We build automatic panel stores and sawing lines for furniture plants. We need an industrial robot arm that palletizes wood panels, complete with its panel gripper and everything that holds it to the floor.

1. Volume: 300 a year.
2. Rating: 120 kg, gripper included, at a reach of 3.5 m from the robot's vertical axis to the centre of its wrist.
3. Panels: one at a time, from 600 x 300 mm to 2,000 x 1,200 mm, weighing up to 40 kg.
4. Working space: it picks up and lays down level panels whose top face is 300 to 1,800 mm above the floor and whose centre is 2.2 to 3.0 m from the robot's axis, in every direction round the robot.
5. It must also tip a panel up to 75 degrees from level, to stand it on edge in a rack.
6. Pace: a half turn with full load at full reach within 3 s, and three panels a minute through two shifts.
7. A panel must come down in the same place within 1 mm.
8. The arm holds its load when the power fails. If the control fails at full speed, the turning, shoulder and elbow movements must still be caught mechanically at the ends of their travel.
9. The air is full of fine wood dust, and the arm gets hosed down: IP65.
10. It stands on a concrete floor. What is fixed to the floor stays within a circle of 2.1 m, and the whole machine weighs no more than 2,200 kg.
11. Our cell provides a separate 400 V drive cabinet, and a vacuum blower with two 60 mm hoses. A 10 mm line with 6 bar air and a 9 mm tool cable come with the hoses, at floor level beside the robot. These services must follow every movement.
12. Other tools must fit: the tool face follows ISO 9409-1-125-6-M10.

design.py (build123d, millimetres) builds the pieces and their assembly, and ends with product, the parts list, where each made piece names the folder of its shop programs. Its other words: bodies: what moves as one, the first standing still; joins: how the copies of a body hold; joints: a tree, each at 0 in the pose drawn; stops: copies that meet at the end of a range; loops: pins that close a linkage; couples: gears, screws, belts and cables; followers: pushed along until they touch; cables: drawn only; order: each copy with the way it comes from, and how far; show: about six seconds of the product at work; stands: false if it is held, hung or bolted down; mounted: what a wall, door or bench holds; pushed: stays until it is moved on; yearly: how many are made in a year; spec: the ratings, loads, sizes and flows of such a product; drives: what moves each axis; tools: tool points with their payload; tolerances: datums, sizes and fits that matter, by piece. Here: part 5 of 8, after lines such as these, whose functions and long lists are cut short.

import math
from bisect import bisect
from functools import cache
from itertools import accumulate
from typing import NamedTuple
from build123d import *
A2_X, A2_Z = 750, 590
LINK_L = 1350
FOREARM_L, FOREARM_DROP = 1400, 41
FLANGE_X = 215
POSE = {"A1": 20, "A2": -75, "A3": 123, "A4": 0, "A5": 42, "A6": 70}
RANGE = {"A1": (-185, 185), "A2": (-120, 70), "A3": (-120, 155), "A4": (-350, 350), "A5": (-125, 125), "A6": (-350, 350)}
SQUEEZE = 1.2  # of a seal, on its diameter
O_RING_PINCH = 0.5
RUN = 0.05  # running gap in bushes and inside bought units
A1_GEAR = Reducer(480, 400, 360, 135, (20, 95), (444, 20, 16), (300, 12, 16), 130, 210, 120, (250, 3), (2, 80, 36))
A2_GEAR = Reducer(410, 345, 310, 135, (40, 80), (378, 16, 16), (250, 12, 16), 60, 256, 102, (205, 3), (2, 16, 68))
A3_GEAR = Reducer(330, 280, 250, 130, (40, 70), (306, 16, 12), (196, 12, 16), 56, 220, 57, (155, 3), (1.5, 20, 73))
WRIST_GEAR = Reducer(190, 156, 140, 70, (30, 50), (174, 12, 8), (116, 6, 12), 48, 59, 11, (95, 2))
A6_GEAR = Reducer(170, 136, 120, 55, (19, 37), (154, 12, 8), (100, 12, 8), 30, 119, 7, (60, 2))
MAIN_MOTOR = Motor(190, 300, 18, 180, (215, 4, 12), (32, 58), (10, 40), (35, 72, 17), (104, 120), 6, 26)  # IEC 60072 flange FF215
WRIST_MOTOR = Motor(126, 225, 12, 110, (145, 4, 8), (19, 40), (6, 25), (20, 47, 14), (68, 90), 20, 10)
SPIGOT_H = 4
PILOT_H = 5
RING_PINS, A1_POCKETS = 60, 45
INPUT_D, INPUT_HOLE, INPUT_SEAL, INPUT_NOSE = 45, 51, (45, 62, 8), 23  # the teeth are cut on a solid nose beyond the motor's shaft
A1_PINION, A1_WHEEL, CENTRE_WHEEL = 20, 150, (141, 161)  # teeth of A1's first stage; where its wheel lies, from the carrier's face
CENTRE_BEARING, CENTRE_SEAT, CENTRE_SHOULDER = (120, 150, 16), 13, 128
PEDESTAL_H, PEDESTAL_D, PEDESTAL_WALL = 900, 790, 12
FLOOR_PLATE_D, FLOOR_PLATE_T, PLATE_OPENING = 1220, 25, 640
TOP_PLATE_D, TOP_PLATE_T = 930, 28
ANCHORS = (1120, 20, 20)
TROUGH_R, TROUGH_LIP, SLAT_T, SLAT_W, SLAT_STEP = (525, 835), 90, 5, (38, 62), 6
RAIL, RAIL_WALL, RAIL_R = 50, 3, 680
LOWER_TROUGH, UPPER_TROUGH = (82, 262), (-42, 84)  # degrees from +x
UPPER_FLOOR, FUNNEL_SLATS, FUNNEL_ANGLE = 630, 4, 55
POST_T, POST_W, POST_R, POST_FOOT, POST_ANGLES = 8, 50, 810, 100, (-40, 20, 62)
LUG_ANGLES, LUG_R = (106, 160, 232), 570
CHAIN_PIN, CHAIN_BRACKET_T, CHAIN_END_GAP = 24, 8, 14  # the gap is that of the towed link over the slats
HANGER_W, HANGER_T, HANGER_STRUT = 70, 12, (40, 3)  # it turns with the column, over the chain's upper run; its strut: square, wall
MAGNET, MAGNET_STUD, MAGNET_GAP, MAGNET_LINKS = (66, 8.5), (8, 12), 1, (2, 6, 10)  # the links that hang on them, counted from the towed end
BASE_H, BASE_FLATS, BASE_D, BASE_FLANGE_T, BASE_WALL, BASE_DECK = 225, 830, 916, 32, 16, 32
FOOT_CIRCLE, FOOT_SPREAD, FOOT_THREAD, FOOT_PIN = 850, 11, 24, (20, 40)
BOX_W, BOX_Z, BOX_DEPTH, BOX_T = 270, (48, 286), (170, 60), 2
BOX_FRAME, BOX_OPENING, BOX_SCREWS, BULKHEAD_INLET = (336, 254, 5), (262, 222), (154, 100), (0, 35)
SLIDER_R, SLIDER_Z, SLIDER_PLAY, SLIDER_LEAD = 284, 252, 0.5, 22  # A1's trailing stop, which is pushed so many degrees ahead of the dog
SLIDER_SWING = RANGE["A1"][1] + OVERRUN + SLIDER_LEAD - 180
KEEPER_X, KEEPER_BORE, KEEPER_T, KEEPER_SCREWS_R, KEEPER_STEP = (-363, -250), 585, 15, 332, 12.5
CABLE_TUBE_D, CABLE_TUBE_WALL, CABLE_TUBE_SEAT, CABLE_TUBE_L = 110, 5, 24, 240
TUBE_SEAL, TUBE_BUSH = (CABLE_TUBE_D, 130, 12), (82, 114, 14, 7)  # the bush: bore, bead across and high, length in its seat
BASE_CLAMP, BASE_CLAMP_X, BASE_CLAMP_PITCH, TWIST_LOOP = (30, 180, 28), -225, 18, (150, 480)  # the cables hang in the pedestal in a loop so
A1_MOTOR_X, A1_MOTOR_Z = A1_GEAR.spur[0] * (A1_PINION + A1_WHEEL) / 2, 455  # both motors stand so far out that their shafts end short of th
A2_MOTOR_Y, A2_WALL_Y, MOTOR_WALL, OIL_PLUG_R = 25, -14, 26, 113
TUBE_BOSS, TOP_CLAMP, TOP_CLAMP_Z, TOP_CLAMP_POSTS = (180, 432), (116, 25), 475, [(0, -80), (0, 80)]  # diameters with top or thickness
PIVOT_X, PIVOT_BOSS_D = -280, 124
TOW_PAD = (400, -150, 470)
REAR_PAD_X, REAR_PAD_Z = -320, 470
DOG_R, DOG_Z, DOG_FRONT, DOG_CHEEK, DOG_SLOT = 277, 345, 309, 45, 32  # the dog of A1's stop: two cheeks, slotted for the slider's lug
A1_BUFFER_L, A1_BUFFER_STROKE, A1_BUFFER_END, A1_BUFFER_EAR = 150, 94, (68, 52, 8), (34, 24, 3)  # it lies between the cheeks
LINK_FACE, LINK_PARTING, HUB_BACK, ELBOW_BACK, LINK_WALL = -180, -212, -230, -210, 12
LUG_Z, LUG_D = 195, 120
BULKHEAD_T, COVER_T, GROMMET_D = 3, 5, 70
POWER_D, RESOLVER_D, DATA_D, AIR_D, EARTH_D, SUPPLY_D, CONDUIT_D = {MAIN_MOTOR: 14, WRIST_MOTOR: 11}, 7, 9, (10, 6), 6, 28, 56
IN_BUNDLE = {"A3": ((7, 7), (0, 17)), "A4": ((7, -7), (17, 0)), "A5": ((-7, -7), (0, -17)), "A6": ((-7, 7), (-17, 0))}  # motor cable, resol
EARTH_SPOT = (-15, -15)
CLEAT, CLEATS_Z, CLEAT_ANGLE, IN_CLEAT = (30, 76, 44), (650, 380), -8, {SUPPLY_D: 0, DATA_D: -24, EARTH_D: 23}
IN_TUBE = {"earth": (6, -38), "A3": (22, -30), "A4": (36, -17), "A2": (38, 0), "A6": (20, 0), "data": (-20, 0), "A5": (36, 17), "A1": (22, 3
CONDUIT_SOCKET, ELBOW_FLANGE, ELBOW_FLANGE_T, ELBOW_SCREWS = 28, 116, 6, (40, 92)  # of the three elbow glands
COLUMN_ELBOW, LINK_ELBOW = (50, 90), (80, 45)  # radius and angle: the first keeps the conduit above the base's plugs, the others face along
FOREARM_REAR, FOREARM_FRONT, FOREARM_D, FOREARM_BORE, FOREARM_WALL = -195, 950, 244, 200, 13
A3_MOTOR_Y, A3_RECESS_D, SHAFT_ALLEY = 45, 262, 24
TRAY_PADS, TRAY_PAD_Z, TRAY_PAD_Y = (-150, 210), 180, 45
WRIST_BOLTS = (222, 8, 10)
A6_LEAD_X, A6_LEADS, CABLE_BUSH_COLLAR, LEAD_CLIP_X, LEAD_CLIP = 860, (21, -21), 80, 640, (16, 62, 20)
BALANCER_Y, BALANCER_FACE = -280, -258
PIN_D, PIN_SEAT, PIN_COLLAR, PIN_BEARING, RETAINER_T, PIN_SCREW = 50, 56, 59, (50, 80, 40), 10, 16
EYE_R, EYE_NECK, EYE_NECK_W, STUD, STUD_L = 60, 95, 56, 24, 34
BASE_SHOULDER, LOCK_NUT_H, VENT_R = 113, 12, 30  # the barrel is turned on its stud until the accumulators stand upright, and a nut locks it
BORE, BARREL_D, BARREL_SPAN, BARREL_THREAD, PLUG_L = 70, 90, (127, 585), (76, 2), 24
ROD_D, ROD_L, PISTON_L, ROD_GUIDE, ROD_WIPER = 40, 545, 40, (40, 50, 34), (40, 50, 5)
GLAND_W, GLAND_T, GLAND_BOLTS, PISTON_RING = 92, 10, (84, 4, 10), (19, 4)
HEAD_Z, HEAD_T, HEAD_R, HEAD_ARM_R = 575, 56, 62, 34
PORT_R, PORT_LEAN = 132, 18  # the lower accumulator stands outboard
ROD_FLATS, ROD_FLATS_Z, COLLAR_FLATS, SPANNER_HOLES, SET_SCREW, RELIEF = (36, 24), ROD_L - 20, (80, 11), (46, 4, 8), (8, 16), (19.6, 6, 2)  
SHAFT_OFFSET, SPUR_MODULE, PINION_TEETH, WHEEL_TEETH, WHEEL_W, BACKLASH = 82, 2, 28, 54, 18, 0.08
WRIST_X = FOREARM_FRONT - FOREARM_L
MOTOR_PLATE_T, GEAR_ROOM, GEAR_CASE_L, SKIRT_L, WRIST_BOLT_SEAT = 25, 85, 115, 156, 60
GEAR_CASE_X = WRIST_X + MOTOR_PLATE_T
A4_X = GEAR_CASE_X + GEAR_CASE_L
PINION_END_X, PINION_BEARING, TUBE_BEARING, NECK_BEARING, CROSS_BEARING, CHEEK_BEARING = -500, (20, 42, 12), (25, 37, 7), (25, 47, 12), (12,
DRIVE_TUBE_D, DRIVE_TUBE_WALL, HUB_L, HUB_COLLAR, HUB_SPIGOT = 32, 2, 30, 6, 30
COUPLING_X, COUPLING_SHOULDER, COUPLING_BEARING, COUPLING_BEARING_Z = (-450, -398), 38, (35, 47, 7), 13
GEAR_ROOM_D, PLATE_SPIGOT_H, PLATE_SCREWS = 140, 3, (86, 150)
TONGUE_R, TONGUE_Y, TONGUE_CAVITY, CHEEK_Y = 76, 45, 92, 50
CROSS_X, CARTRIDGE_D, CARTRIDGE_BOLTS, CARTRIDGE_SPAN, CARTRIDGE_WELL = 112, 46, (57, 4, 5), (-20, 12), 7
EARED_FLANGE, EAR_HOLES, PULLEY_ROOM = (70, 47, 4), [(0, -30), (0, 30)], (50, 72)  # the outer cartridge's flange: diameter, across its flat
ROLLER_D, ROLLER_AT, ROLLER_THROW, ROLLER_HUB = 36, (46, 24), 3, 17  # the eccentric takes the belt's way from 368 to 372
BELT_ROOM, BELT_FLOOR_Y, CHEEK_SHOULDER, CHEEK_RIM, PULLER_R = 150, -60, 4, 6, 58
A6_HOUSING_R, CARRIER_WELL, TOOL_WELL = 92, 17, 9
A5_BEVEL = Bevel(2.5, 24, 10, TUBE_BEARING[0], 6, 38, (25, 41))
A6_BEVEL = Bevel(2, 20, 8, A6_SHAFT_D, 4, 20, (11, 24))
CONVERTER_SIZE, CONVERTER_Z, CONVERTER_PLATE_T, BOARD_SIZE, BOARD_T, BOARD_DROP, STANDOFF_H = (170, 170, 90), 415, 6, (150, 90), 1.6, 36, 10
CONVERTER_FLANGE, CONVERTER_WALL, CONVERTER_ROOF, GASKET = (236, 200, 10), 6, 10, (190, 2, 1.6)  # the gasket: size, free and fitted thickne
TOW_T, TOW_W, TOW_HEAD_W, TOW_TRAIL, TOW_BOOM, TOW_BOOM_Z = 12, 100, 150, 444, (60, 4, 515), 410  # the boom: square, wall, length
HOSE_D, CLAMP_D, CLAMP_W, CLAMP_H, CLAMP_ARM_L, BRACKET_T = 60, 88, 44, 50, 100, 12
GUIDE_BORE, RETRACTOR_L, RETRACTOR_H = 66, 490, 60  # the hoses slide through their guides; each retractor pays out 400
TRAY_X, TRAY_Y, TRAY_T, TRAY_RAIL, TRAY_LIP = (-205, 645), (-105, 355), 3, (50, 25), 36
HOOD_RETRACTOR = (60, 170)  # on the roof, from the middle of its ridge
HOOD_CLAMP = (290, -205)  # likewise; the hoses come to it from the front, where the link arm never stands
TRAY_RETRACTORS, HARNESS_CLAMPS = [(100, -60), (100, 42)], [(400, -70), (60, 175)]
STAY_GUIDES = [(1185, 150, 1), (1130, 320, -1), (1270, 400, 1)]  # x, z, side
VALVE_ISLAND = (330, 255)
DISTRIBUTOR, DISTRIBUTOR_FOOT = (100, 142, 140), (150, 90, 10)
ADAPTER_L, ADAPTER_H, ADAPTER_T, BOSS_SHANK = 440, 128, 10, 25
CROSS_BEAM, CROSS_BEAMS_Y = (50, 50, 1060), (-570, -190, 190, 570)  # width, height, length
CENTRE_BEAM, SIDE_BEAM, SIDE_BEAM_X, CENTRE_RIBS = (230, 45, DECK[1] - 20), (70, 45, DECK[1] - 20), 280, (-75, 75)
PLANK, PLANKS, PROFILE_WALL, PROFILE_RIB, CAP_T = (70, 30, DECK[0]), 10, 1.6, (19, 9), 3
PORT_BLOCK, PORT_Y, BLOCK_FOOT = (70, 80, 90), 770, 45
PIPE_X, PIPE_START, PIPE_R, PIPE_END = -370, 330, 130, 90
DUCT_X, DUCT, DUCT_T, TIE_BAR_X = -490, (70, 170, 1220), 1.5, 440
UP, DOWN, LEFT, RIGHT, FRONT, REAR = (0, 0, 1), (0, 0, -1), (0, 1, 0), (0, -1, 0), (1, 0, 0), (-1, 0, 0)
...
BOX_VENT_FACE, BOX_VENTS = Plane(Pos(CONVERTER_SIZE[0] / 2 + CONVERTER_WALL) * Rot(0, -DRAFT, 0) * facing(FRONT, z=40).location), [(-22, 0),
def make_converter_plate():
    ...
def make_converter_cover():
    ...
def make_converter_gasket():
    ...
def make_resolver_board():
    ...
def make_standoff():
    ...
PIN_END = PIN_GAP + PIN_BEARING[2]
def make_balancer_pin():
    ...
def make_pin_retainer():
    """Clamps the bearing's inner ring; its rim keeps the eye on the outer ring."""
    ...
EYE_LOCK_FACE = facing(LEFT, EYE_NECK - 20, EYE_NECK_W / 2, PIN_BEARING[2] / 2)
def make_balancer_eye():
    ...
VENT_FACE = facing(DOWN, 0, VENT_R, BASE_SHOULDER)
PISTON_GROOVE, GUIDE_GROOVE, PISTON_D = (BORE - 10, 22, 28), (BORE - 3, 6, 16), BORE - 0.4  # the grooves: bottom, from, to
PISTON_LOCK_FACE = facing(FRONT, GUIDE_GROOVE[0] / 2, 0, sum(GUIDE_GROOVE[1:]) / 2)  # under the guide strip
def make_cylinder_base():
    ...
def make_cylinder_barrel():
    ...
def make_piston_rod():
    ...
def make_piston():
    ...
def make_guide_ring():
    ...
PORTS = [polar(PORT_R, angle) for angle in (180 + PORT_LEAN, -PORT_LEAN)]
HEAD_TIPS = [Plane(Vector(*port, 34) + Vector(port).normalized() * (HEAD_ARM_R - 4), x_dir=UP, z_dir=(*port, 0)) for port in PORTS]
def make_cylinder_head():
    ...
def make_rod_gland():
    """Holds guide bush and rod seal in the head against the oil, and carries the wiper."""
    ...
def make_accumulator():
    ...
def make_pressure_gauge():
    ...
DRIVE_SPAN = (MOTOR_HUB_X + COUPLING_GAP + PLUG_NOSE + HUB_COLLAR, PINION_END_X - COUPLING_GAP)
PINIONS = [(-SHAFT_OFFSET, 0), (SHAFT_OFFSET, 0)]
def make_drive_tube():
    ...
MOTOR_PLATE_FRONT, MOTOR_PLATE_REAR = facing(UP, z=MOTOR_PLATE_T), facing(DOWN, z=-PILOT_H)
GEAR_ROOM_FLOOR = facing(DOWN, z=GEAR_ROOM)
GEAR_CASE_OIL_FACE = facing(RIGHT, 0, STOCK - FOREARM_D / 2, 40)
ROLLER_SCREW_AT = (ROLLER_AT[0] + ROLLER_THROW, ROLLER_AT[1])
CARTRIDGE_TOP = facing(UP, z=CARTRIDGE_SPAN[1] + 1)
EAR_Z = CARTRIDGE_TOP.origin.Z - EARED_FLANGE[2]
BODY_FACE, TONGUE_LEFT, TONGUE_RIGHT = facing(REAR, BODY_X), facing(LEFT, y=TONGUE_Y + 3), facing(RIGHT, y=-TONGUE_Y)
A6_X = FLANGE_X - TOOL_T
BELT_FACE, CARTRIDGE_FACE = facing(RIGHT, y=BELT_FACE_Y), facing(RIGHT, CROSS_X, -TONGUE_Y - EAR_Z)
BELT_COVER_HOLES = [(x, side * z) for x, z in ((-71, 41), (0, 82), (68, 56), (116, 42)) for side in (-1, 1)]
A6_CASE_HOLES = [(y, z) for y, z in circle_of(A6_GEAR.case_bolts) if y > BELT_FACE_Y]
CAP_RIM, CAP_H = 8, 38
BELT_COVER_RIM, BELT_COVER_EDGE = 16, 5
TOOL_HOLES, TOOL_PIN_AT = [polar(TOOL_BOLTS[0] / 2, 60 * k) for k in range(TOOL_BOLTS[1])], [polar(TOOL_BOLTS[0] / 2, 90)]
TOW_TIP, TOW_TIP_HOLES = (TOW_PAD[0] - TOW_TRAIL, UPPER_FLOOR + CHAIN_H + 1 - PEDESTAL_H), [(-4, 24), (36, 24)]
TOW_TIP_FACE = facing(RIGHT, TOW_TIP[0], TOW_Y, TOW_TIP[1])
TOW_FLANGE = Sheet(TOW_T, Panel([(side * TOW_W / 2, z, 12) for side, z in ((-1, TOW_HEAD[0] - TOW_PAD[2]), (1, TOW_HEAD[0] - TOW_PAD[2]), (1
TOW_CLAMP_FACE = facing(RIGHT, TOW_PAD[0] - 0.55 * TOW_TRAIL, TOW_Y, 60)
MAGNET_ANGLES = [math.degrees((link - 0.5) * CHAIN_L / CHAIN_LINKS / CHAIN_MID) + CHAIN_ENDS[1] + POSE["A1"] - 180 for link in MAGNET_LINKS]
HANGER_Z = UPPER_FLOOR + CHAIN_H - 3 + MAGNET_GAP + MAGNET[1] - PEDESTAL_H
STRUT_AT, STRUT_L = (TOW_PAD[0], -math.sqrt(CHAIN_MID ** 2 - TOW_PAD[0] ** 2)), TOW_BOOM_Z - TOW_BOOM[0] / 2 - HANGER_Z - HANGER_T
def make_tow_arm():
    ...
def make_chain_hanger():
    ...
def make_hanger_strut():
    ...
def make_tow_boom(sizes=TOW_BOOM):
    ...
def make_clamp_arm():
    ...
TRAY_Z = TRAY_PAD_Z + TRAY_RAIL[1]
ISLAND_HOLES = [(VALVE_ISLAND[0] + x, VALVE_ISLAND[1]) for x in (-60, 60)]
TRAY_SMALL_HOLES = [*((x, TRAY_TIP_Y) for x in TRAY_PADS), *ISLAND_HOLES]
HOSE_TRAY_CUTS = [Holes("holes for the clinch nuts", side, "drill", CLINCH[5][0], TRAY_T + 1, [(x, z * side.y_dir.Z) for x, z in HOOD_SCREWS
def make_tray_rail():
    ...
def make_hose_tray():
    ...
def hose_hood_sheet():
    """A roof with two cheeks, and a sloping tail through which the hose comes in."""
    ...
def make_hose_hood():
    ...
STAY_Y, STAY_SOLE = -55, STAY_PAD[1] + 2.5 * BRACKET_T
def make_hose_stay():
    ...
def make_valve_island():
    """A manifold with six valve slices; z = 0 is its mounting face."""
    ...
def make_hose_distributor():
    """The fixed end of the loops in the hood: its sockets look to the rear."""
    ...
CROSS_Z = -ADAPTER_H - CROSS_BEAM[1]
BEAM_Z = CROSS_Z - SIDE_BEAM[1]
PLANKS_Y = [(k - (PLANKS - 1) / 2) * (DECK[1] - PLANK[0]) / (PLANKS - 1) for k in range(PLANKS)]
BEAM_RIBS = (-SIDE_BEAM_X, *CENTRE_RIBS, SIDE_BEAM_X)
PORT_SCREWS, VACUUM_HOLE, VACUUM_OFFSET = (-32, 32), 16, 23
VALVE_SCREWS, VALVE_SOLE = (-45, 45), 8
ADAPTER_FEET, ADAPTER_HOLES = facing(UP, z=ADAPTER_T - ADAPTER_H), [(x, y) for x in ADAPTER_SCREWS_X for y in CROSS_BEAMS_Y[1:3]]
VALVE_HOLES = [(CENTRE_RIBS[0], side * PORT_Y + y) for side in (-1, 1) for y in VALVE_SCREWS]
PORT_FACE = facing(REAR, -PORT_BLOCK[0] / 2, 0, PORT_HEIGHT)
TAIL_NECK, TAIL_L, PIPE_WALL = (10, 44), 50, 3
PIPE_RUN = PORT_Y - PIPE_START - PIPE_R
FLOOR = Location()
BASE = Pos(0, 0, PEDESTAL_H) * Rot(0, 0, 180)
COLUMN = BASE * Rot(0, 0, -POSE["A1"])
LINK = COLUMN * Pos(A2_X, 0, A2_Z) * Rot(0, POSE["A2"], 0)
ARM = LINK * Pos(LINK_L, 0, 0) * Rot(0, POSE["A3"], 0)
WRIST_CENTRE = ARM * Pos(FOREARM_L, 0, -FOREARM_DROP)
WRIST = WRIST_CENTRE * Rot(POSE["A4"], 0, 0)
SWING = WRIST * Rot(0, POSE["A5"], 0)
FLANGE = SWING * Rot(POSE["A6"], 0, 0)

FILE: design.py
GRIPPER = FLANGE * facing(REAR, FLANGE_X).location * Rot(0, 0, 180)
FRAMES = {"base": BASE, "column": COLUMN, "link arm": LINK, "forearm": ARM, "wrist": WRIST, "swing": SWING, "gripper": GRIPPER}
OVER = Rot(180, 0, 0)


def on(frame, face, z=0):
    return frame * face.location * Pos(0, 0, z)


def lifted(z):
    return Pos(0, 0, z)


def point(frame, *local):
    return list((frame * Pos(*local)).position)


def way(frame, local=UP):
    return list(((frame * Pos(*local)).position - frame.position).normalized())


def lug_from_pivot(a2):
    z, x = polar(LUG_Z, a2)
    return A2_X - PIVOT_X + x, z


BALANCER_L = math.hypot(*lug_from_pivot(POSE["A2"]))
CYLINDER = COLUMN * Pos(PIVOT_X, BALANCER_Y, A2_Z) * Rot(0, math.degrees(math.atan2(*lug_from_pivot(POSE["A2"]))), 0)
ROD_Z = BALANCER_L - EYE_NECK - ROD_L
HEAD = CYLINDER * lifted(HEAD_Z) * Rot(0, 0, -PORT_LEAN)
EYES = [on(CYLINDER, Plane((0, PIN_BEARING[2] / 2, z), x_dir=neck, z_dir=RIGHT)) for z, neck in ((0, UP), (BALANCER_L, DOWN))]
PINS = [on(COLUMN, PIVOT_FACE), on(LINK, LUG_FACE)]
SET_SCREWS = [*(on(eye, EYE_LOCK_FACE) for eye in EYES), on(CYLINDER * lifted(ROD_Z - PISTON_L), PISTON_LOCK_FACE, (STUD - GUIDE_GROOVE[0]) / 2 + SET_SCREW[1])]

AXIAL = WRIST_CENTRE * Rot(0, 90, 0)
LINES = [AXIAL * Pos(*at) * Rot(0, 0, 180 / PINION_TEETH) for at in PINIONS]  # the A4 and the A5 drive line
COUPLING_SEAT = AXIAL * lifted(WRIST_X + COUPLING_BEARING_Z)
CARTRIDGES = [on(WRIST, TONGUE_RIGHT), on(SWING, CARTRIDGE_FACE, -EAR_Z)]
CHEEK = on(SWING, facing(RIGHT))
ROLLER = CHEEK * Pos(*ROLLER_SCREW_AT, -BELT_FLOOR_Y)
CROSSES = [on(WRIST, facing(RIGHT)) * Rot(0, 0, 180 / A6_BEVEL.teeth), on(SWING, facing(RIGHT, CROSS_X))]
A5_INPUT = on(WRIST, facing(LEFT)) * Rot(0, 0, 180 / A5_BEVEL.teeth)
A6_INPUT = on(SWING, facing(FRONT, CROSS_X)) * Rot(0, 0, 180 / A6_BEVEL.teeth)

GEARS = {"A1": A1_GEAR, "A2": A2_GEAR, "A3": A3_GEAR, "A4": WRIST_GEAR, "A5": WRIST_GEAR, "A6": A6_GEAR}
CASE = {"A1": COLUMN * lifted(BASE_H), "A2": on(COLUMN, facing(LEFT, A2_X, LINK_FACE, A2_Z)), "A3": on(ARM, facing(LEFT, y=LINK_FACE)),
        "A4": on(WRIST, facing(FRONT, A4_X)), "A5": on(SWING, facing(LEFT, y=TONGUE_Y)), "A6": on(SWING, facing(REAR, A6_X))}
CARRIER = {"A1": BASE * lifted(BASE_H), "A2": on(LINK, facing(LEFT, y=LINK_FACE)), "A3": on(LINK, facing(LEFT, LINK_L, LINK_FACE)),
           "A4": AXIAL * lifted(A4_X), "A5": on(WRIST, facing(LEFT, y=TONGUE_Y)), "A6": on(FLANGE, facing(REAR, A6_X))}
MAIN_MOTORS = [on(COLUMN, A1_MOTOR_FACE) * Rot(0, 0, 90), on(COLUMN, A2_MOTOR_FACE) * Rot(0, 0, 180), on(ARM, A3_MOTOR_FACE) * Rot(0, 0, 180)]
WRIST_MOTORS = [on(ARM, A4_MOTOR_FACE), on(ARM, A5_MOTOR_FACE), on(WRIST_CENTRE, facing(REAR, WRIST_X - PILOT_H)) * Rot(0, 0, 180)]
WRIST_ROTORS = [*(line * lifted(FOREARM_REAR - FOREARM_L) * OVER for line in LINES), AXIAL * lifted(WRIST_X - PILOT_H) * OVER]
INPUT_L = {"A1": A1_MOTOR_Z - BASE_H - CENTRE_WHEEL[0] + 1, **{axis: y - LINK_FACE - round(reducer_levels(GEARS[axis])[3]) - 1 for axis, y in (("A2", A2_MOTOR_Y), ("A3", A3_MOTOR_Y))}}
INPUT_SEALS = [*(motor * lifted(-SPIGOT_H - INPUT_SEAL[2] - 3) for motor in MAIN_MOTORS[:2]), on(ARM, A3_CASE_FACE, -A3_ROOM_DEPTH - INPUT_SEAL[2] - 4)]


def main_bearings(places, *axes):
    return [places[a] * place for a in axes for place in (lifted(reducer_levels(GEARS[a])[1]) * OVER, lifted(reducer_levels(GEARS[a])[2]))]


def discs(*axes):
    return [CARRIER[a] * lifted(z + 0.5) * Rot(0, 0, turn) for a in axes for z, turn in ((reducer_levels(GEARS[a])[1], 0), (sum(reducer_levels(GEARS[a])[1:3]) / 2, 180))]


def cranks(axis):
    return [CARRIER[axis] * Pos(*polar(crank_circle(GEARS[axis]), 120 * k)) for k in range(3)]


def make_reducer_seal(g):
    return make_shaft_seal(g.carrier, g.carrier + 6, 0.08 * g.thick)


def face_rings(*axes):
    return [CARRIER[a] * lifted((GEARS[a].face_ring[1] - O_RING_PINCH) / 2) * make_o_ring(*GEARS[a].face_ring) for a in axes]


def spigot_rings(*axes):
    return [CASE[a] * lifted((GEARS[a].flange[1] + GEARS[a].thick) / 2) * make_o_ring(*GEARS[a].spigot_ring()) for a in axes]


SLIDER = BASE * Rot(0, 0, SLIDER_SWING) * lifted(SLIDER_Z)
TOWER = on(BASE, TOWER_FACE)
BOX = TOWER * lifted(BULKHEAD_T + GASKET[2] + BOX_FRAME[2])
LINE_D = {**{axis: POWER_D[MAIN_MOTOR if axis < "A4" else WRIST_MOTOR] for axis in RANGE}, "earth": EARTH_D, "data": DATA_D}  # what crosses A1
INLETS = {"data": (0, 0), **{line: polar(21, k * 360 / 7) for k, line in enumerate(("A1", "A5", "A2", "A3", "earth", "A4", "A6"))}}
IN_ROW = {line: (k - (len(IN_TUBE) - 1) / 2) * BASE_CLAMP_PITCH for k, line in enumerate(IN_TUBE)}
SOCKETS = [on(BOX, SOCKET_FACE) * Pos(*at) for at in (MOTOR_SOCKET_AT, DATA_SOCKET_AT)]
CONVERTER = on(COLUMN, facing(REAR, REAR_PAD_X, 0, CONVERTER_Z))
CONVERTER_COVER = CONVERTER * lifted(CONVERTER_PLATE_T)

BOARD = CONVERTER * Pos(0, BOARD_DROP, CONVERTER_PLATE_T + STANDOFF_H) * Rot(0, 0, 180)
EARTH_LUGS = [("base", TOWER * Pos(*EARTH_HOLE, BULKHEAD_T)), *(("link arm", on(LINK, ELBOW_SEAT) * Pos(*at) * Rot(0, 0, 180)) for at in LINK_EARTHS),
              ("forearm", on(ARM, FOREARM_EARTH_FACE)), ("base", on(BASE, FOOT_SEAT) * Pos(*FOOT_EARTH) * Rot(0, 0, 180))]
HARNESS = [(*at, d) for axis, spots in IN_BUNDLE.items() for at, d in zip(spots, (POWER_D[MAIN_MOTOR if axis == "A3" else WRIST_MOTOR], RESOLVER_D))] + [(*EARTH_SPOT, EARTH_D)]
A6_CABLES = [(0, z, d) for z, d in zip(A6_LEADS, (POWER_D[WRIST_MOTOR], RESOLVER_D))]
CLEATS = [Rot(0, 0, CLEAT_ANGLE) * Pos(PEDESTAL_D / 2, 0, z) * Rot(0, 90, 0) for z in CLEATS_Z]
CONDUIT_ELBOW = on(COLUMN, HARNESS_FACE) * Rot(0, 0, -90)
CONDUIT_GLANDS = [on(LINK, ELBOW_COVER_FACE, COVER_TOP) * Rot(0, 0, 180), on(LINK, HATCH_FACE, COVER_TOP)]
RESOLVER_INLETS = [polar(13, 60 * k) for k in range(len(RANGE))]
# A1, A2, A3 and the wrist each have a plug to fill and one to drain, all reached from outside; A6 is greased for life.
# Flange sealant closes the motors' flanges, the wrist's flat joints and the screw holes that open into its oil.
OIL_PLUGS = [*(on(COLUMN, face) for face in OIL_FACES), CASE["A5"] * lifted(WRIST_GEAR.flange[1] + CAP_H), on(BASE, DRAIN_FACE), on(LINK, LINK_OIL_FACE),
             on(AXIAL * lifted(GEAR_CASE_X), GEAR_CASE_OIL_FACE), *(on(ARM, face) for face in A3_OIL_FACES)]
LOWER_SLATS = [Rot(0, 0, a) * lifted(RAIL) for a in range(LOWER_TROUGH[0] + SLAT_STEP // 2, LOWER_TROUGH[1], SLAT_STEP)]
UPPER_SLATS = [Rot(0, 0, a) * lifted(POST_H + RAIL) for a in range(UPPER_TROUGH[0] + SLAT_STEP // 2, UPPER_TROUGH[1], SLAT_STEP)]
ANCHOR_PLACES = [Pos(*p, FLOOR_PLATE_T) for p in circle_of(ANCHORS)]
CLAMP_ARMS = [on(LINK, HOSE_PAD_FACE) * Pos(*p) for p in HOSE_PADS]
PIPES = [GRIPPER * Pos(PIPE_X, side * PIPE_START, CLAMP_H - ADAPTER_H) * turn for side, turn in ((-1, OVER), (1, FLOOR))]
VALVES = [on(pipe, facing(FRONT, PIPE_R + PIPE_END, PIPE_RUN + PIPE_R)) * Rot(0, 0, turn) for pipe, turn in zip(PIPES, (180, 0))]
PORT_BLOCKS = [GRIPPER * Pos(SIDE_BEAM_X, side * PORT_Y, CROSS_Z) for side in (-1, 1)]
SENSOR_BLOCKS = [GRIPPER * Pos(-SIDE_BEAM_X, side * PORT_Y, CROSS_Z) for side in (-1, 1)]
ROOF = on(ARM, hose_hood_sheet().plane, TRAY_T)
PACKAGE_CLAMPS = [on(COLUMN, TOW_CLAMP_FACE) * Rot(0, 0, -25), *(arm * Pos(0, CLAMP_ARM_L, BRACKET_T) for arm in CLAMP_ARMS), ROOF * Pos(*HOOD_CLAMP) * Rot(0, 0, 180)]
GUIDES = [on(ARM, facing((0, side, 0), x, STAY_Y - BRACKET_T * (side < 0), z)) for x, z, side in STAY_GUIDES]
CLAMPS = [*(GRIPPER * Pos(PIPE_X, y, -ADAPTER_H) * Rot(0, 0, 90) for y in CROSS_BEAMS_Y[::3]), *(ARM * Pos(*p, TRAY_Z) * OVER * Rot(0, 0, turn) for p, turn in zip(HARNESS_CLAMPS, (90, 0)))]
RETRACTORS = [*(ARM * Pos(*p, TRAY_Z + TRAY_T) for p in TRAY_RETRACTORS), ROOF * Pos(*HOOD_RETRACTOR)]
STUDS = [*CLAMPS[2:], *(place * Pos(along) for place in RETRACTORS for along in (0, RETRACTOR_L)), PACKAGE_CLAMPS[3]]
PIPE_TAILS, HOSE_TAILS = [on(pipe, facing(RIGHT)) * Rot(0, 0, turn) for pipe, turn in zip(PIPES, (180, 0))], [on(block, PORT_FACE) * Rot(0, 0, 180) for block in PORT_BLOCKS]
CUFFS = [*(tail * lifted(TAIL_NECK[0]) for tail in PIPE_TAILS + HOSE_TAILS), *(valve * lifted(72) for valve in VALVES)]
ACROSS = Rot(0, 0, -90)
CROSS_BEAMS = [GRIPPER * Pos(0, y, CROSS_Z) * ACROSS for y in CROSS_BEAMS_Y]
SIDE_BEAMS = [GRIPPER * Pos(x, 0, BEAM_Z) for x in (-SIDE_BEAM_X, SIDE_BEAM_X)]
TIE_BAR = GRIPPER * Pos(TIE_BAR_X, 0, -ADAPTER_H)


def ends(places, height, length):
    return [on(place, facing((0, side, 0), 0, side * length / 2, height / 2)) for place in places for side in (-1, 1)]


class Screws(NamedTuple):
    """ISO 4762 cap screws, grade 12.9, set with thread locker: size, and for each its body and place."""
    d: int
    length: int
    places: list


def ring(body_name, place, at):
    return [(body_name, place * Pos(*p)) for p in at]


def motor_ring(m, bodies, places):
    return [seat for name, place in zip(bodies, places) for seat in ring(name, place * lifted(m.flange), circle_of(m.bolts))]


SCREWS = {
    "Lug screw": Screws(10, 25, ring("base", lifted(FLOOR_PLATE_T + POST_T), LUG_HOLES + CHAIN_HOLES)),
    "Post screw": Screws(8, 25, [seat for a in POST_ANGLES for seat in ring("base", on(Rot(0, 0, a), POST_HEAD.plane, POST_T), POST_HOLES)]),
    "A1 case screw": Screws(16, 60, ring("column", CASE["A1"] * lifted(A1_GEAR.flange[0] + A1_POCKETS) * OVER, circle_of(A1_GEAR.case_bolts))),
    "A1 carrier screw": Screws(16, 55, ring("base", on(BASE, BASE_CEILING), circle_of(A1_GEAR.out_bolts))),
    "A2 case screw": Screws(16, 70, ring("column", CASE["A2"] * lifted(A2_GEAR.flange[0]) * OVER, circle_of(A2_GEAR.case_bolts))),
    "A2 carrier screw": Screws(16, 60, ring("link arm", on(LINK, HUB_SEAT), circle_of(A2_GEAR.out_bolts))),
    "A3 case screw": Screws(12, 55, ring("forearm", CASE["A3"] * lifted(A3_GEAR.flange[0]) * OVER, circle_of(A3_GEAR.case_bolts))),
    "A3 carrier screw": Screws(16, 55, ring("link arm", on(LINK, ELBOW_SEAT), circle_of(A3_GEAR.out_bolts))),
    "Main motor screw": Screws(12, 35, motor_ring(MAIN_MOTOR, ("column", "column", "forearm"), MAIN_MOTORS)),
    "Wrist motor screw": Screws(8, 25, motor_ring(WRIST_MOTOR, ["forearm"] * 3, WRIST_MOTORS)),
    "Wrist screw": Screws(10, 110, ring("forearm", AXIAL * lifted(GEAR_CASE_X + WRIST_BOLT_SEAT), circle_of(WRIST_BOLTS))),
    "A4 case screw": Screws(8, 35, ring("wrist", CASE["A4"] * lifted(WRIST_GEAR.flange[0]) * OVER, circle_of(WRIST_GEAR.case_bolts))),
    "A4 carrier screw": Screws(12, 45, ring("forearm", on(AXIAL * lifted(GEAR_CASE_X), GEAR_ROOM_FLOOR), circle_of(WRIST_GEAR.out_bolts))),
    "A5 case screw": Screws(8, 45, ring("swing", CASE["A5"] * lifted(WRIST_GEAR.flange[1] + CAP_RIM), circle_of(WRIST_GEAR.case_bolts))),
    "A5 carrier screw": Screws(12, 90, ring("wrist", on(WRIST, TONGUE_RIGHT, -CARRIER_WELL), circle_of(WRIST_GEAR.out_bolts))),
    "A6 case screw": Screws(8, 35, ring("swing", on(SWING, facing(FRONT, A6_X - A6_GEAR.flange[0])), A6_CASE_HOLES)),
    "A6 carrier screw": Screws(8, 20, ring("gripper", on(FLANGE, facing(FRONT, FLANGE_X - TOOL_WELL)), circle_of(A6_GEAR.out_bolts))),
    "Cartridge screw": Screws(5, 16, ring("wrist", on(CARTRIDGES[0], CARTRIDGE_TOP, -CARTRIDGE_WELL), circle_of(CARTRIDGE_BOLTS)) + ring("swing", on(CARTRIDGES[1], CARTRIDGE_TOP), EAR_HOLES)),
    "Roller screw": Screws(6, 25, [("swing", ROLLER * lifted(ROLLER_HUB))]),
    "Belt cover screw": Screws(5, 25, ring("swing", on(SWING, BELT_FACE, BELT_COVER_RIM), BELT_COVER_HOLES)),
    "Retainer screw": Screws(PIN_SCREW, 130, [(name, pin * lifted(PIN_END + RETAINER_T)) for name, pin in zip(("column", "link arm"), PINS)]),
    "Gland screw": Screws(10, 25, ring("balancer cylinder", HEAD * lifted(HEAD_T + GLAND_T), circle_of(GLAND_BOLTS))),
    "Earth screw": Screws(6, 16, [(name, place * lifted(1.5)) for name, place in EARTH_LUGS]),
    "Link cover screw": Screws(6, 16, ring("link arm", on(LINK, ELBOW_COVER_FACE, COVER_TOP), circle_of(ELBOW_COVER_BOLTS)) + ring("link arm", on(LINK, HATCH_FACE, COVER_TOP), circle_of(HATCH_BOLTS))),
    "Keeper screw": Screws(12, 35, ring("base", on(BASE, KEEPER_FACE, KEEPER_T), KEEPER_HOLES)),
    "Buffer screw": Screws(6, 16, ring("column", on(COLUMN, DOG_FACE, A1_BUFFER_EAR[2]), DOG_HOLES)),
    "Plug screw": Screws(6, 25, ring("base", SOCKETS[0] * lifted(PLUG_EARS[1]), PLUG_SCREWS)),
    "Cable clamp screw": Screws(6, 40, ring("base", on(BASE, BASE_CLAMP_FACE, BASE_CLAMP[2]), BASE_CLAMP_HOLES) + ring("column", on(COLUMN, TOP_CLAMP_FACE, TOP_CLAMP[1]), TOP_CLAMP_POSTS)),
    "Motor plate screw": Screws(6, 45, ring("forearm", on(AXIAL * lifted(WRIST_X), MOTOR_PLATE_REAR), corners(*PLATE_SCREWS))),
    "Connector box screw": Screws(6, 20, ring("base", BOX, BOX_HOLES)),
    "Socket screw": Screws(4, 10, ring("base", on(BOX, SOCKET_FACE, 4), SOCKET_HOLES)),
    "Converter plate screw": Screws(6, 16, ring("column", on(COLUMN, REAR_FACE, CONVERTER_PLATE_T), REAR_HOLES)),
    "Converter cover screw": Screws(6, 16, ring("column", CONVERTER_COVER * lifted(CONVERTER_FLANGE[2]), CONVERTER_HOLES)),
    "Board screw": Screws(3, 6, ring("column", BOARD * lifted(BOARD_T), BOARD_HOLES)),
    "Tow arm screw": Screws(12, 30, ring("column", on(COLUMN, TOW_FACE, TOW_T), TOW_HOLES)),
    "Chain screw": Screws(12, 35, ring("column", on(COLUMN, TOW_TIP_FACE), TOW_TIP_HOLES)),
    "Conduit gland screw": Screws(5, 16, [seat for name, place in zip(("column", "link arm", "link arm"), (CONDUIT_ELBOW, *CONDUIT_GLANDS)) for seat in ring(name, place * lifted(ELBOW_FLANGE_T), corners(*ELBOW_SCREWS))]),
    "Lead clip screw": Screws(6, 30, [("forearm", on(ARM, LEAD_CLIP_FACE, LEAD_CLIP[2]))]),
    "Clamp arm screw": Screws(12, 25, ring("link arm", on(LINK, HOSE_PAD_FACE, BRACKET_T), HOSE_PADS)),
    "Tray screw": Screws(12, 45, ring("forearm", ARM * lifted(TRAY_Z + TRAY_T), TRAY_HOLES)),
    "Tray tip screw": Screws(6, 16, ring("forearm", ARM * lifted(TRAY_Z + TRAY_T), TRAY_SMALL_HOLES[:2])),
    "Distributor screw": Screws(6, 25, ring("forearm", ARM * lifted(TRAY_Z + TRAY_T + DISTRIBUTOR_FOOT[2]), ISLAND_HOLES)),
    "Hood screw": Screws(5, 10, [seat for holes in HOSE_TRAY_CUTS for seat in ring("forearm", on(ARM, holes.face, TRAY_T), holes.at)]),
    "Stay screw": Screws(10, 25, ring("forearm", on(ARM, STAY_FACE, BRACKET_T), STAY_HOLES)),
    "Tool screw": Screws(10, 25, ring("gripper", GRIPPER * lifted(-ADAPTER_T) * OVER, TOOL_HOLES)),
    "Adapter screw": Screws(8, 25, ring("gripper", on(GRIPPER, ADAPTER_FEET, M8_WASHER[2]), ADAPTER_HOLES)),  # 20 N m
    "Cross beam screw": Screws(8, 20, ring("gripper", GRIPPER * lifted(CROSS_Z + PROFILE_RIB[1]), [(x, y) for x in BEAM_RIBS for y in CROSS_BEAMS_Y])),
    "Tie bar screw": Screws(8, 20, ring("gripper", TIE_BAR * lifted(PROFILE_RIB[1]), [(0, y) for y in CROSS_BEAMS_Y])),
    "Plank screw": Screws(6, 55, ring("gripper", GRIPPER * lifted(CROSS_Z), [(x, y) for x in BEAM_RIBS for y in PLANKS_Y])),
    "Block screw": Screws(6, 55, [seat for block in PORT_BLOCKS + SENSOR_BLOCKS for seat in ring("gripper", block * lifted(BLOCK_FOOT), [(0, y) for y in PORT_SCREWS])]),
    "Valve screw": Screws(6, 16, ring("gripper", GRIPPER * lifted(CROSS_Z + VALVE_SOLE), VALVE_HOLES)),
    "Duct screw": Screws(8, 12, ring("gripper", GRIPPER * lifted(DUCT_T - ADAPTER_H), [(DUCT_X, y) for y in CROSS_BEAMS_Y])),
}


def placed(places, piece):
    return [place * piece for place in places]


def screwed(name):
    d, length, places = SCREWS[name]
    return placed([place for _, place in places], make_screw(d, length))


if __name__ == "__main__":
    hubs = [line * end for line in LINES for end in (lifted(DRIVE_SPAN[0]), lifted(DRIVE_SPAN[1]) * OVER)]
    pinion_bearings = [line * lifted(x) for line in LINES for x in (GEAR_CASE_X + GEAR_ROOM, GEAR_CASE_X - PINION_BEARING[2])]
    cross_bearings = [place * lifted(z) for place in CARTRIDGES for z in (CARTRIDGE_SPAN[0], CARTRIDGE_SPAN[1] - CROSS_BEARING[2])]
    main_motor_bearings, wrist_motor_bearings = ([place * lifted(z) for place in places for z in (3, motor_stations(m)[1])] for m, places in ((MAIN_MOTOR, MAIN_MOTORS), (WRIST_MOTOR, WRIST_MOTORS)))
    centre_bearings = [CARRIER["A1"] * lifted(z) for z in CENTRE_BEARINGS_Z]
    seal = lifted(PILOT_H + 3)
    assembly = Compound(children=[
        FLOOR * make_floor_plate(),  # Floor plate-1
        lifted(FLOOR_PLATE_T) * make_pedestal_tube(),  # Pedestal tube-1
        lifted(PEDESTAL_H - TOP_PLATE_T) * make_top_plate(),  # Top plate-1
        *placed(ANCHOR_PLACES, make_floor_anchor(FLOOR_PLATE_T)),  # Floor anchor
        Rot(0, 0, LOWER_TROUGH[0]) * make_rail(LOWER_TROUGH),  # Lower rail-1
        Rot(0, 0, UPPER_TROUGH[0]) * lifted(POST_H) * make_rail(UPPER_TROUGH),  # Upper rail-1
        *placed([Rot(0, 0, a) * lifted(FLOOR_PLATE_T) for a in LUG_ANGLES], make_rail_lug()),  # Rail lug
        *placed([Rot(0, 0, a) for a in POST_ANGLES], make_trough_post()),  # Trough post
        *placed([Rot(0, 0, a) for a in POST_ANGLES], make_post_head()),  # Post head
        *placed([place * lifted(-2 * POST_T) * OVER for _, place in SCREWS["Post screw"].places], make_nut(8, 13, 6.8)),  # Post nut
        *placed([Rot(0, 0, a) * Pos(*POST_ANCHOR, POST_T) for a in POST_ANGLES], make_floor_anchor(POST_T)),  # Post anchor
        *placed(LOWER_SLATS + UPPER_SLATS[FUNNEL_SLATS:], make_slat(90)),  # Trough slat
        *placed(UPPER_SLATS[:FUNNEL_SLATS], make_slat(FUNNEL_ANGLE)),  # Funnel slat
        FLOOR * make_rotary_chain(),  # Rotary energy chain-1

        BASE * make_base(),  # Base-1
        BASE * Pos(*FOOT_PINS[0]) * make_locating_pin(*FOOT_PIN),  # Locating pin-1
        BASE * Pos(*FOOT_PINS[1]) * Rot(0, 0, 45) * make_locating_pin(*FOOT_PIN, diamond=True),  # Diamond pin-1
        *placed([on(BASE, FOOT_SEAT) * Pos(*p) for p in FOOT_HOLES], make_ring(*M24_WASHER)),  # Foot washer
        *placed([on(BASE, FOOT_SEAT, M24_WASHER[2]) * Pos(*p) for p in FOOT_HOLES], make_foot_bolt()),  # Foot bolt
        SLIDER * make_stop_slider(),  # Stop slider-1
        on(BASE, KEEPER_FACE) * make_flat_sheet(STOP_KEEPER),  # Stop keeper-1
        BASE * lifted(BASE_H - CABLE_TUBE_SEAT) * make_cable_tube(),  # Cable tube-1
        *placed([on(BASE, BASE_CEILING), BASE * lifted(BASE_H - CABLE_TUBE_SEAT + CABLE_TUBE_L)], make_tube_bush()),  # Tube bush
        on(BASE, BASE_CLAMP_FACE) * make_lead_clip(BASE_CLAMP, BASE_CLAMP_HOLES, [(0, -IN_ROW[line], d) for line, d in LINE_D.items()]),  # Base cable clamp-1
        TOWER * make_flat_sheet(BULKHEAD),  # Bulkhead-1
        TOWER * Pos(*BULKHEAD_INLET) * make_grommet(GROMMET_D, BULKHEAD_T, [(*INLETS[line], d) for line, d in LINE_D.items()]),  # Grommet-1
        TOWER * lifted(BULKHEAD_T) * make_flat_sheet(BOX_GASKET),  # Box gasket-1
        BOX * lifted(-BOX_FRAME[2]) * make_flat_sheet(BOX_FRAME_SHEET),  # Box frame-1
        BOX * make_connector_box(),  # Connector box-1
        SOCKETS[0] * make_motor_socket(),  # Motor socket-1
        SOCKETS[1] * make_data_socket(),  # Data socket-1
        SOCKETS[0] * make_motor_plug(),  # Motor plug-1
        SOCKETS[1] * make_data_plug(),  # Data plug-1
        *placed(CLEATS, make_cable_cleat()),  # Cable cleat
        *placed([on(BOX, SOCKET_FACE, -BOX_T) * Pos(*p) * OVER for p in SOCKET_HOLES], make_clinch_nut(4)),  # Socket nut
        *placed([place for _, place in EARTH_LUGS], make_earth_lug()),  # Earth lug

        CASE["A1"] * make_reducer_case(A1_GEAR, A1_POCKETS),  # A1 reducer case-1
        CARRIER["A1"] * make_reducer_carrier(A1_GEAR, centre_bearing=True),  # A1 reducer carrier-1
        CASE["A1"] * seal * make_reducer_seal(A1_GEAR),  # A1 reducer seal-1
        *placed(main_bearings(CARRIER, "A1"), make_reducer_bearing(A1_GEAR)[0]),  # A1 main bearing inner ring
        *placed(main_bearings(CASE, "A1"), make_reducer_bearing(A1_GEAR)[1]),  # A1 main bearing outer ring

        *placed(discs("A1"), make_reducer_disc(A1_GEAR)),  # A1 cycloid disc
        *placed(cranks("A1"), make_reducer_crank(A1_GEAR)),  # A1 crankshaft
        CASE["A2"] * make_reducer_case(A2_GEAR),  # A2 reducer case-1
        CARRIER["A2"] * make_reducer_carrier(A2_GEAR),  # A2 reducer carrier-1
        CASE["A2"] * seal * make_reducer_seal(A2_GEAR),  # A2 reducer seal-1
        *placed(main_bearings(CARRIER, "A2"), make_reducer_bearing(A2_GEAR)[0]),  # A2 main bearing inner ring
        *placed(main_bearings(CASE, "A2"), make_reducer_bearing(A2_GEAR)[1]),  # A2 main bearing outer ring
        *placed(discs("A2"), make_reducer_disc(A2_GEAR)),  # A2 cycloid disc
        *placed(cranks("A2"), make_reducer_crank(A2_GEAR)),  # A2 crankshaft
        CASE["A3"] * make_reducer_case(A3_GEAR),  # A3 reducer case-1
        CARRIER["A3"] * make_reducer_carrier(A3_GEAR),  # A3 reducer carrier-1
        CASE["A3"] * seal * make_reducer_seal(A3_GEAR),  # A3 reducer seal-1
        *placed(main_bearings(CARRIER, "A3"), make_reducer_bearing(A3_GEAR)[0]),  # A3 main bearing inner ring
        *placed(main_bearings(CASE, "A3"), make_reducer_bearing(A3_GEAR)[1]),  # A3 main bearing outer ring
        *placed(discs("A3"), make_reducer_disc(A3_GEAR)),  # A3 cycloid disc
        *placed(cranks("A3"), make_reducer_crank(A3_GEAR)),  # A3 crankshaft
        *placed([CASE["A4"], CASE["A5"]], make_reducer_case(WRIST_GEAR, shield=True)),  # Wrist reducer case
        *placed([CARRIER["A4"], CARRIER["A5"]], make_reducer_carrier(WRIST_GEAR)),  # Wrist reducer carrier
        *placed([CASE["A4"] * seal, CASE["A5"] * seal], make_reducer_seal(WRIST_GEAR)),  # Wrist reducer seal
        *placed(main_bearings(CARRIER, "A4", "A5"), make_reducer_bearing(WRIST_GEAR)[0]),  # Wrist main bearing inner ring
        *placed(main_bearings(CASE, "A4", "A5"), make_reducer_bearing(WRIST_GEAR)[1]),  # Wrist main bearing outer ring
        *placed(discs("A4", "A5"), make_reducer_disc(WRIST_GEAR)),  # Wrist cycloid disc
        CASE["A6"] * make_reducer_case(A6_GEAR),  # A6 reducer case-1
        CARRIER["A6"] * make_reducer_carrier(A6_GEAR),  # A6 reducer carrier-1
        CASE["A6"] * seal * make_reducer_seal(A6_GEAR),  # A6 reducer seal-1
        *placed(main_bearings(CARRIER, "A6"), make_reducer_bearing(A6_GEAR)[0]),  # A6 main bearing inner ring
        *placed(main_bearings(CASE, "A6"), make_reducer_bearing(A6_GEAR)[1]),  # A6 main bearing outer ring
        *placed(discs("A6"), make_reducer_disc(A6_GEAR)),  # A6 cycloid disc
        *face_rings("A1"),  # A1 face O-ring
        *face_rings("A2"),  # A2 face O-ring
        *face_rings("A3"),  # A3 face O-ring
        *face_rings("A4", "A5"),  # Wrist face O-ring
        *face_rings("A6"),  # A6 face O-ring
        *spigot_rings("A1"),  # A1 spigot O-ring
        *spigot_rings("A2"),  # A2 spigot O-ring
        *spigot_rings("A3"),  # A3 spigot O-ring
        *spigot_rings("A4", "A5"),  # Wrist spigot O-ring
        *spigot_rings("A6"),  # A6 spigot O-ring
        CARRIER["A1"] * make_centre_gear(),  # A1 centre gear-1
        *placed(centre_bearings, make_bearing(*CENTRE_BEARING)[0]),  # Centre bearing inner ring
        *placed(centre_bearings, make_bearing(*CENTRE_BEARING)[1]),  # Centre bearing outer ring
        MAIN_MOTORS[0] * make_input_gear(INPUT_L["A1"], A1_GEAR.spur[0], A1_PINION),  # A1 input gear-1
        MAIN_MOTORS[1] * make_input_gear(INPUT_L["A2"], *A2_GEAR.spur[:2]),  # A2 input gear-1
        MAIN_MOTORS[2] * make_input_gear(INPUT_L["A3"], *A3_GEAR.spur[:2]),  # A3 input gear-1
        *placed(INPUT_SEALS, make_shaft_seal(*INPUT_SEAL)),  # Input seal

        *placed(MAIN_MOTORS, make_motor_case(MAIN_MOTOR)),  # Main motor case
        *placed(motor_cap_screws(MAIN_MOTOR, MAIN_MOTORS), make_motor_cap_screw()),  # Main motor cap screw
        *placed(MAIN_MOTORS, make_motor_stator(MAIN_MOTOR)),  # Main motor stator
        *placed(MAIN_MOTORS, make_motor_rotor(MAIN_MOTOR)),  # Main motor rotor
        *placed(MAIN_MOTORS, make_motor_brake(MAIN_MOTOR)),  # Main motor brake
        *placed(MAIN_MOTORS, make_motor_resolver(MAIN_MOTOR)),  # Main motor resolver
        *placed(main_motor_bearings, make_motor_bearing(MAIN_MOTOR)[0]),  # Main motor bearing inner ring
        *placed(main_motor_bearings, make_motor_bearing(MAIN_MOTOR)[1]),  # Main motor bearing cage
        *placed(main_motor_bearings, make_motor_bearing(MAIN_MOTOR)[2]),  # Main motor bearing outer ring
        *placed(WRIST_MOTORS, make_motor_case(WRIST_MOTOR)),  # Wrist motor case
        *placed(WRIST_MOTORS, make_motor_stator(WRIST_MOTOR)),  # Wrist motor stator
        *placed(WRIST_ROTORS, make_motor_rotor(WRIST_MOTOR)),  # Wrist motor rotor
        *placed(WRIST_MOTORS, make_motor_brake(WRIST_MOTOR)),  # Wrist motor brake
        *placed(WRIST_MOTORS, make_motor_resolver(WRIST_MOTOR)),  # Wrist motor resolver
        *placed(wrist_motor_bearings, make_motor_bearing(WRIST_MOTOR)[0]),  # Wrist motor bearing inner ring
        *placed(wrist_motor_bearings, make_motor_bearing(WRIST_MOTOR)[1]),  # Wrist motor bearing cage
        *placed(wrist_motor_bearings, make_motor_bearing(WRIST_MOTOR)[2]),  # Wrist motor bearing outer ring

        COLUMN * make_column(),  # Column-1
        COLUMN * lifted(TUBE_SEAL_Z + TUBE_SEAL[2]) * OVER * make_shaft_seal(*TUBE_SEAL),  # Cable tube seal-1
        on(COLUMN, TOP_CLAMP_FACE) * make_top_clamp([(*IN_TUBE[line], d) for line, d in LINE_D.items()]),  # Column cable clamp-1
        *placed(OIL_PLUGS, make_screw_plug(16)),  # Oil plug
        on(COLUMN, GAUGE_FACE) * make_zero_gauge(),  # Zero gauge-1
        on(COLUMN, LEVEL_FACE) * make_set_screw(16, 10),  # Level plug-1
        CONVERTER * make_converter_plate(),  # Converter plate-1
        CONVERTER * Pos(0, -CONVERTER_RISE) * make_grommet(REAR_CABLE_HOLE, CONVERTER_PLATE_T, [(*p, RESOLVER_D) for p in RESOLVER_INLETS]),  # Resolver grommet-1
        CONVERTER_COVER * make_converter_gasket(),  # Converter gasket-1
        CONVERTER_COVER * make_converter_cover(),  # Converter cover-1
        on(CONVERTER_COVER, GLAND_FACE) * make_cable_gland(),  # Cable gland-1
        *placed([on(CONVERTER_COVER, BOX_VENT_FACE) * Pos(*at) for at in BOX_VENTS], make_box_vent()),  # Box vent
        *placed([CONVERTER * Pos(*p, CONVERTER_PLATE_T) for p in STANDOFFS], make_standoff()),  # Standoff
        BOARD * make_resolver_board(),  # Resolver board-1
        on(COLUMN, TOW_FACE) * make_flat_sheet(TOW_FLANGE),  # Tow flange-1
        on(COLUMN, TOW_FACE, TOW_T) * Pos(0, TOW_BOOM_Z - TOW_PAD[2]) * make_tow_boom(),  # Tow boom-1
        COLUMN * make_tow_arm(),  # Tow arm-1
        COLUMN * Pos(*STRUT_AT, HANGER_Z + HANGER_T) * make_hanger_strut(),  # Hanger strut-1
        COLUMN * lifted(HANGER_Z) * make_chain_hanger(),  # Chain hanger-1
        *placed([COLUMN * Pos(*polar(CHAIN_MID, angle), HANGER_Z) * OVER for angle in MAGNET_ANGLES], make_buffer(*MAGNET, MAGNET_STUD)),  # Chain magnet
        COLUMN * make_chain_end(COLUMN),  # Chain end link-1
        *placed([on(COLUMN, TOW_TIP_FACE, -TOW_T - CHAIN_BRACKET_T) * Pos(*p) * OVER for p in TOW_TIP_HOLES], make_nut(12, 18, 10.8)),  # Chain nut

        *placed(PINS, make_balancer_pin()),  # Balancer pin
        *placed([pin * lifted(PIN_END) for pin in PINS], make_pin_retainer()),  # Pin retainer
        *placed(EYES, make_balancer_eye()),  # Balancer eye
        *placed(EYES, make_bearing(*PIN_BEARING)[0]),  # Eye bearing inner ring
        *placed(EYES, make_bearing(*PIN_BEARING)[1]),  # Eye bearing outer ring
        CYLINDER * make_cylinder_base(),  # Cylinder base-1
        CYLINDER * lifted(EYE_NECK) * make_nut(STUD, M24_FLATS, LOCK_NUT_H),  # Cylinder lock nut-1
        on(CYLINDER, VENT_FACE) * make_breather(),  # Breather-1
        CYLINDER * make_cylinder_barrel(),  # Cylinder barrel-1
        HEAD * make_cylinder_head(),  # Cylinder head-1
        HEAD * lifted(HEAD_T - ROD_GUIDE[2]) * make_ring(ROD_D + 2 * RUN, *ROD_GUIDE[1:]),  # Rod guide bush-1
        HEAD * lifted(HEAD_T - ROD_GUIDE[2]) * OVER * make_shaft_seal(ROD_D, ROD_GUIDE[1], 7),  # Rod seal-1
        HEAD * lifted(HEAD_T) * make_rod_gland(),  # Rod gland-1
        HEAD * lifted(HEAD_T + GLAND_T - ROD_WIPER[2]) * make_shaft_seal(*ROD_WIPER),  # Rod wiper-1
        *placed([HEAD * Pos(*port) * OVER for port in PORTS], make_accumulator()),  # Accumulator
        on(HEAD, HEAD_TIPS[1]) * Rot(0, 0, 90) * make_pressure_gauge(),  # Pressure gauge-1
        on(HEAD, HEAD_TIPS[0]) * make_screw_plug(12),  # Bursting disc plug-1
        CYLINDER * lifted(ROD_Z) * make_piston_rod(),  # Piston rod-1
        CYLINDER * lifted(ROD_Z - PISTON_L) * make_piston(),  # Piston-1
        CYLINDER * lifted(ROD_Z - PISTON_L) * make_guide_ring(),  # Piston guide ring-1
        CYLINDER * lifted(ROD_Z - PISTON_L + PISTON_GROOVE[1] + 0.5) * make_ring(PISTON_GROOVE[0], BORE + SQUEEZE, 5),  # Piston seal-1
        CYLINDER * lifted(ROD_Z - 3) * make_o_ring(*PISTON_RING),  # Piston O-ring-1
        *placed(SET_SCREWS, make_set_screw(*SET_SCREW)),  # Stud set screw

        LINK * make_link_arm(),  # Link arm-1
        *placed([on(frame, face) for frame, lug in ((COLUMN, A2_LUG), (ARM, A3_LUG)) for face in buffer_faces(lug)], make_crash_buffer()),  # Buffer
        COLUMN * Pos((DOG_BACK + DOG_FRONT) / 2, 0, DOG_Z) * make_a1_buffer(),  # A1 buffer-1
        on(LINK, ELBOW_COVER_FACE) * make_ring_gasket(ELBOW_GASKET),  # Elbow gasket-1
        on(LINK, HATCH_FACE) * make_ring_gasket(HATCH_GASKET),  # Hatch gasket-1
        on(LINK, ELBOW_COVER_FACE, GASKET[2]) * make_elbow_cover(),  # Elbow cover-1
        on(LINK, HATCH_FACE, GASKET[2]) * make_hatch_cover(),  # Hatch cover-1
        CONDUIT_ELBOW * make_conduit_elbow(HARNESS, *COLUMN_ELBOW),  # Conduit elbow-1
        *placed(CONDUIT_GLANDS, make_conduit_elbow(HARNESS, *LINK_ELBOW)),  # Conduit gland
        *placed([place * Pos(*p, -COVER_T) * OVER for place in CONDUIT_GLANDS for p in corners(*ELBOW_SCREWS)], make_clinch_nut(5)),  # Cover nut
        on(ARM, A6_LEAD_FACE) * make_cable_bush(A6_CABLES),  # A6 cable bush-1
        on(ARM, LEAD_CLIP_FACE) * make_lead_clip(LEAD_CLIP, CENTRE, A6_CABLES),  # Lead clip-1
        *placed(CLAMP_ARMS, make_clamp_arm()),  # Clamp arm
        *placed(PACKAGE_CLAMPS, make_package_clamp()),  # Package clamp
        *placed(CLAMPS, make_hose_clamp()),  # Hose clamp
        *placed(GUIDES, make_hose_clamp(GUIDE_BORE)),  # Hose guide
        *placed(RETRACTORS, make_hose_retractor()),  # Hose retractor
        *placed([place * lifted(-TRAY_T) * OVER for place in STUDS], make_nut(12, 18, 6)),  # Clamp nut

        ARM * make_forearm(),  # Forearm-1
        *placed([ARM * Pos(x, 0, TRAY_PAD_Z) for x in TRAY_PADS], make_tray_rail()),  # Tray rail
        ARM * make_hose_tray(),  # Hose tray-1
        *placed([on(ARM, holes.face, -TRAY_T) * Pos(*p) * OVER for holes in HOSE_TRAY_CUTS for p in holes.at], make_clinch_nut(5)),  # Hood nut
        ARM * make_hose_hood(),  # Hose hood-1
        ARM * make_hose_stay(),  # Hose stay-1
        ARM * Pos(*VALVE_ISLAND, TRAY_Z) * OVER * make_valve_island(),  # Valve island-1
        ARM * Pos(*VALVE_ISLAND, TRAY_Z + TRAY_T) * make_hose_distributor(),  # Hose distributor-1
        *placed([line * lifted(DRIVE_SPAN[0] + HUB_L + HUB_COLLAR) for line in LINES], make_drive_tube()),  # Drive tube
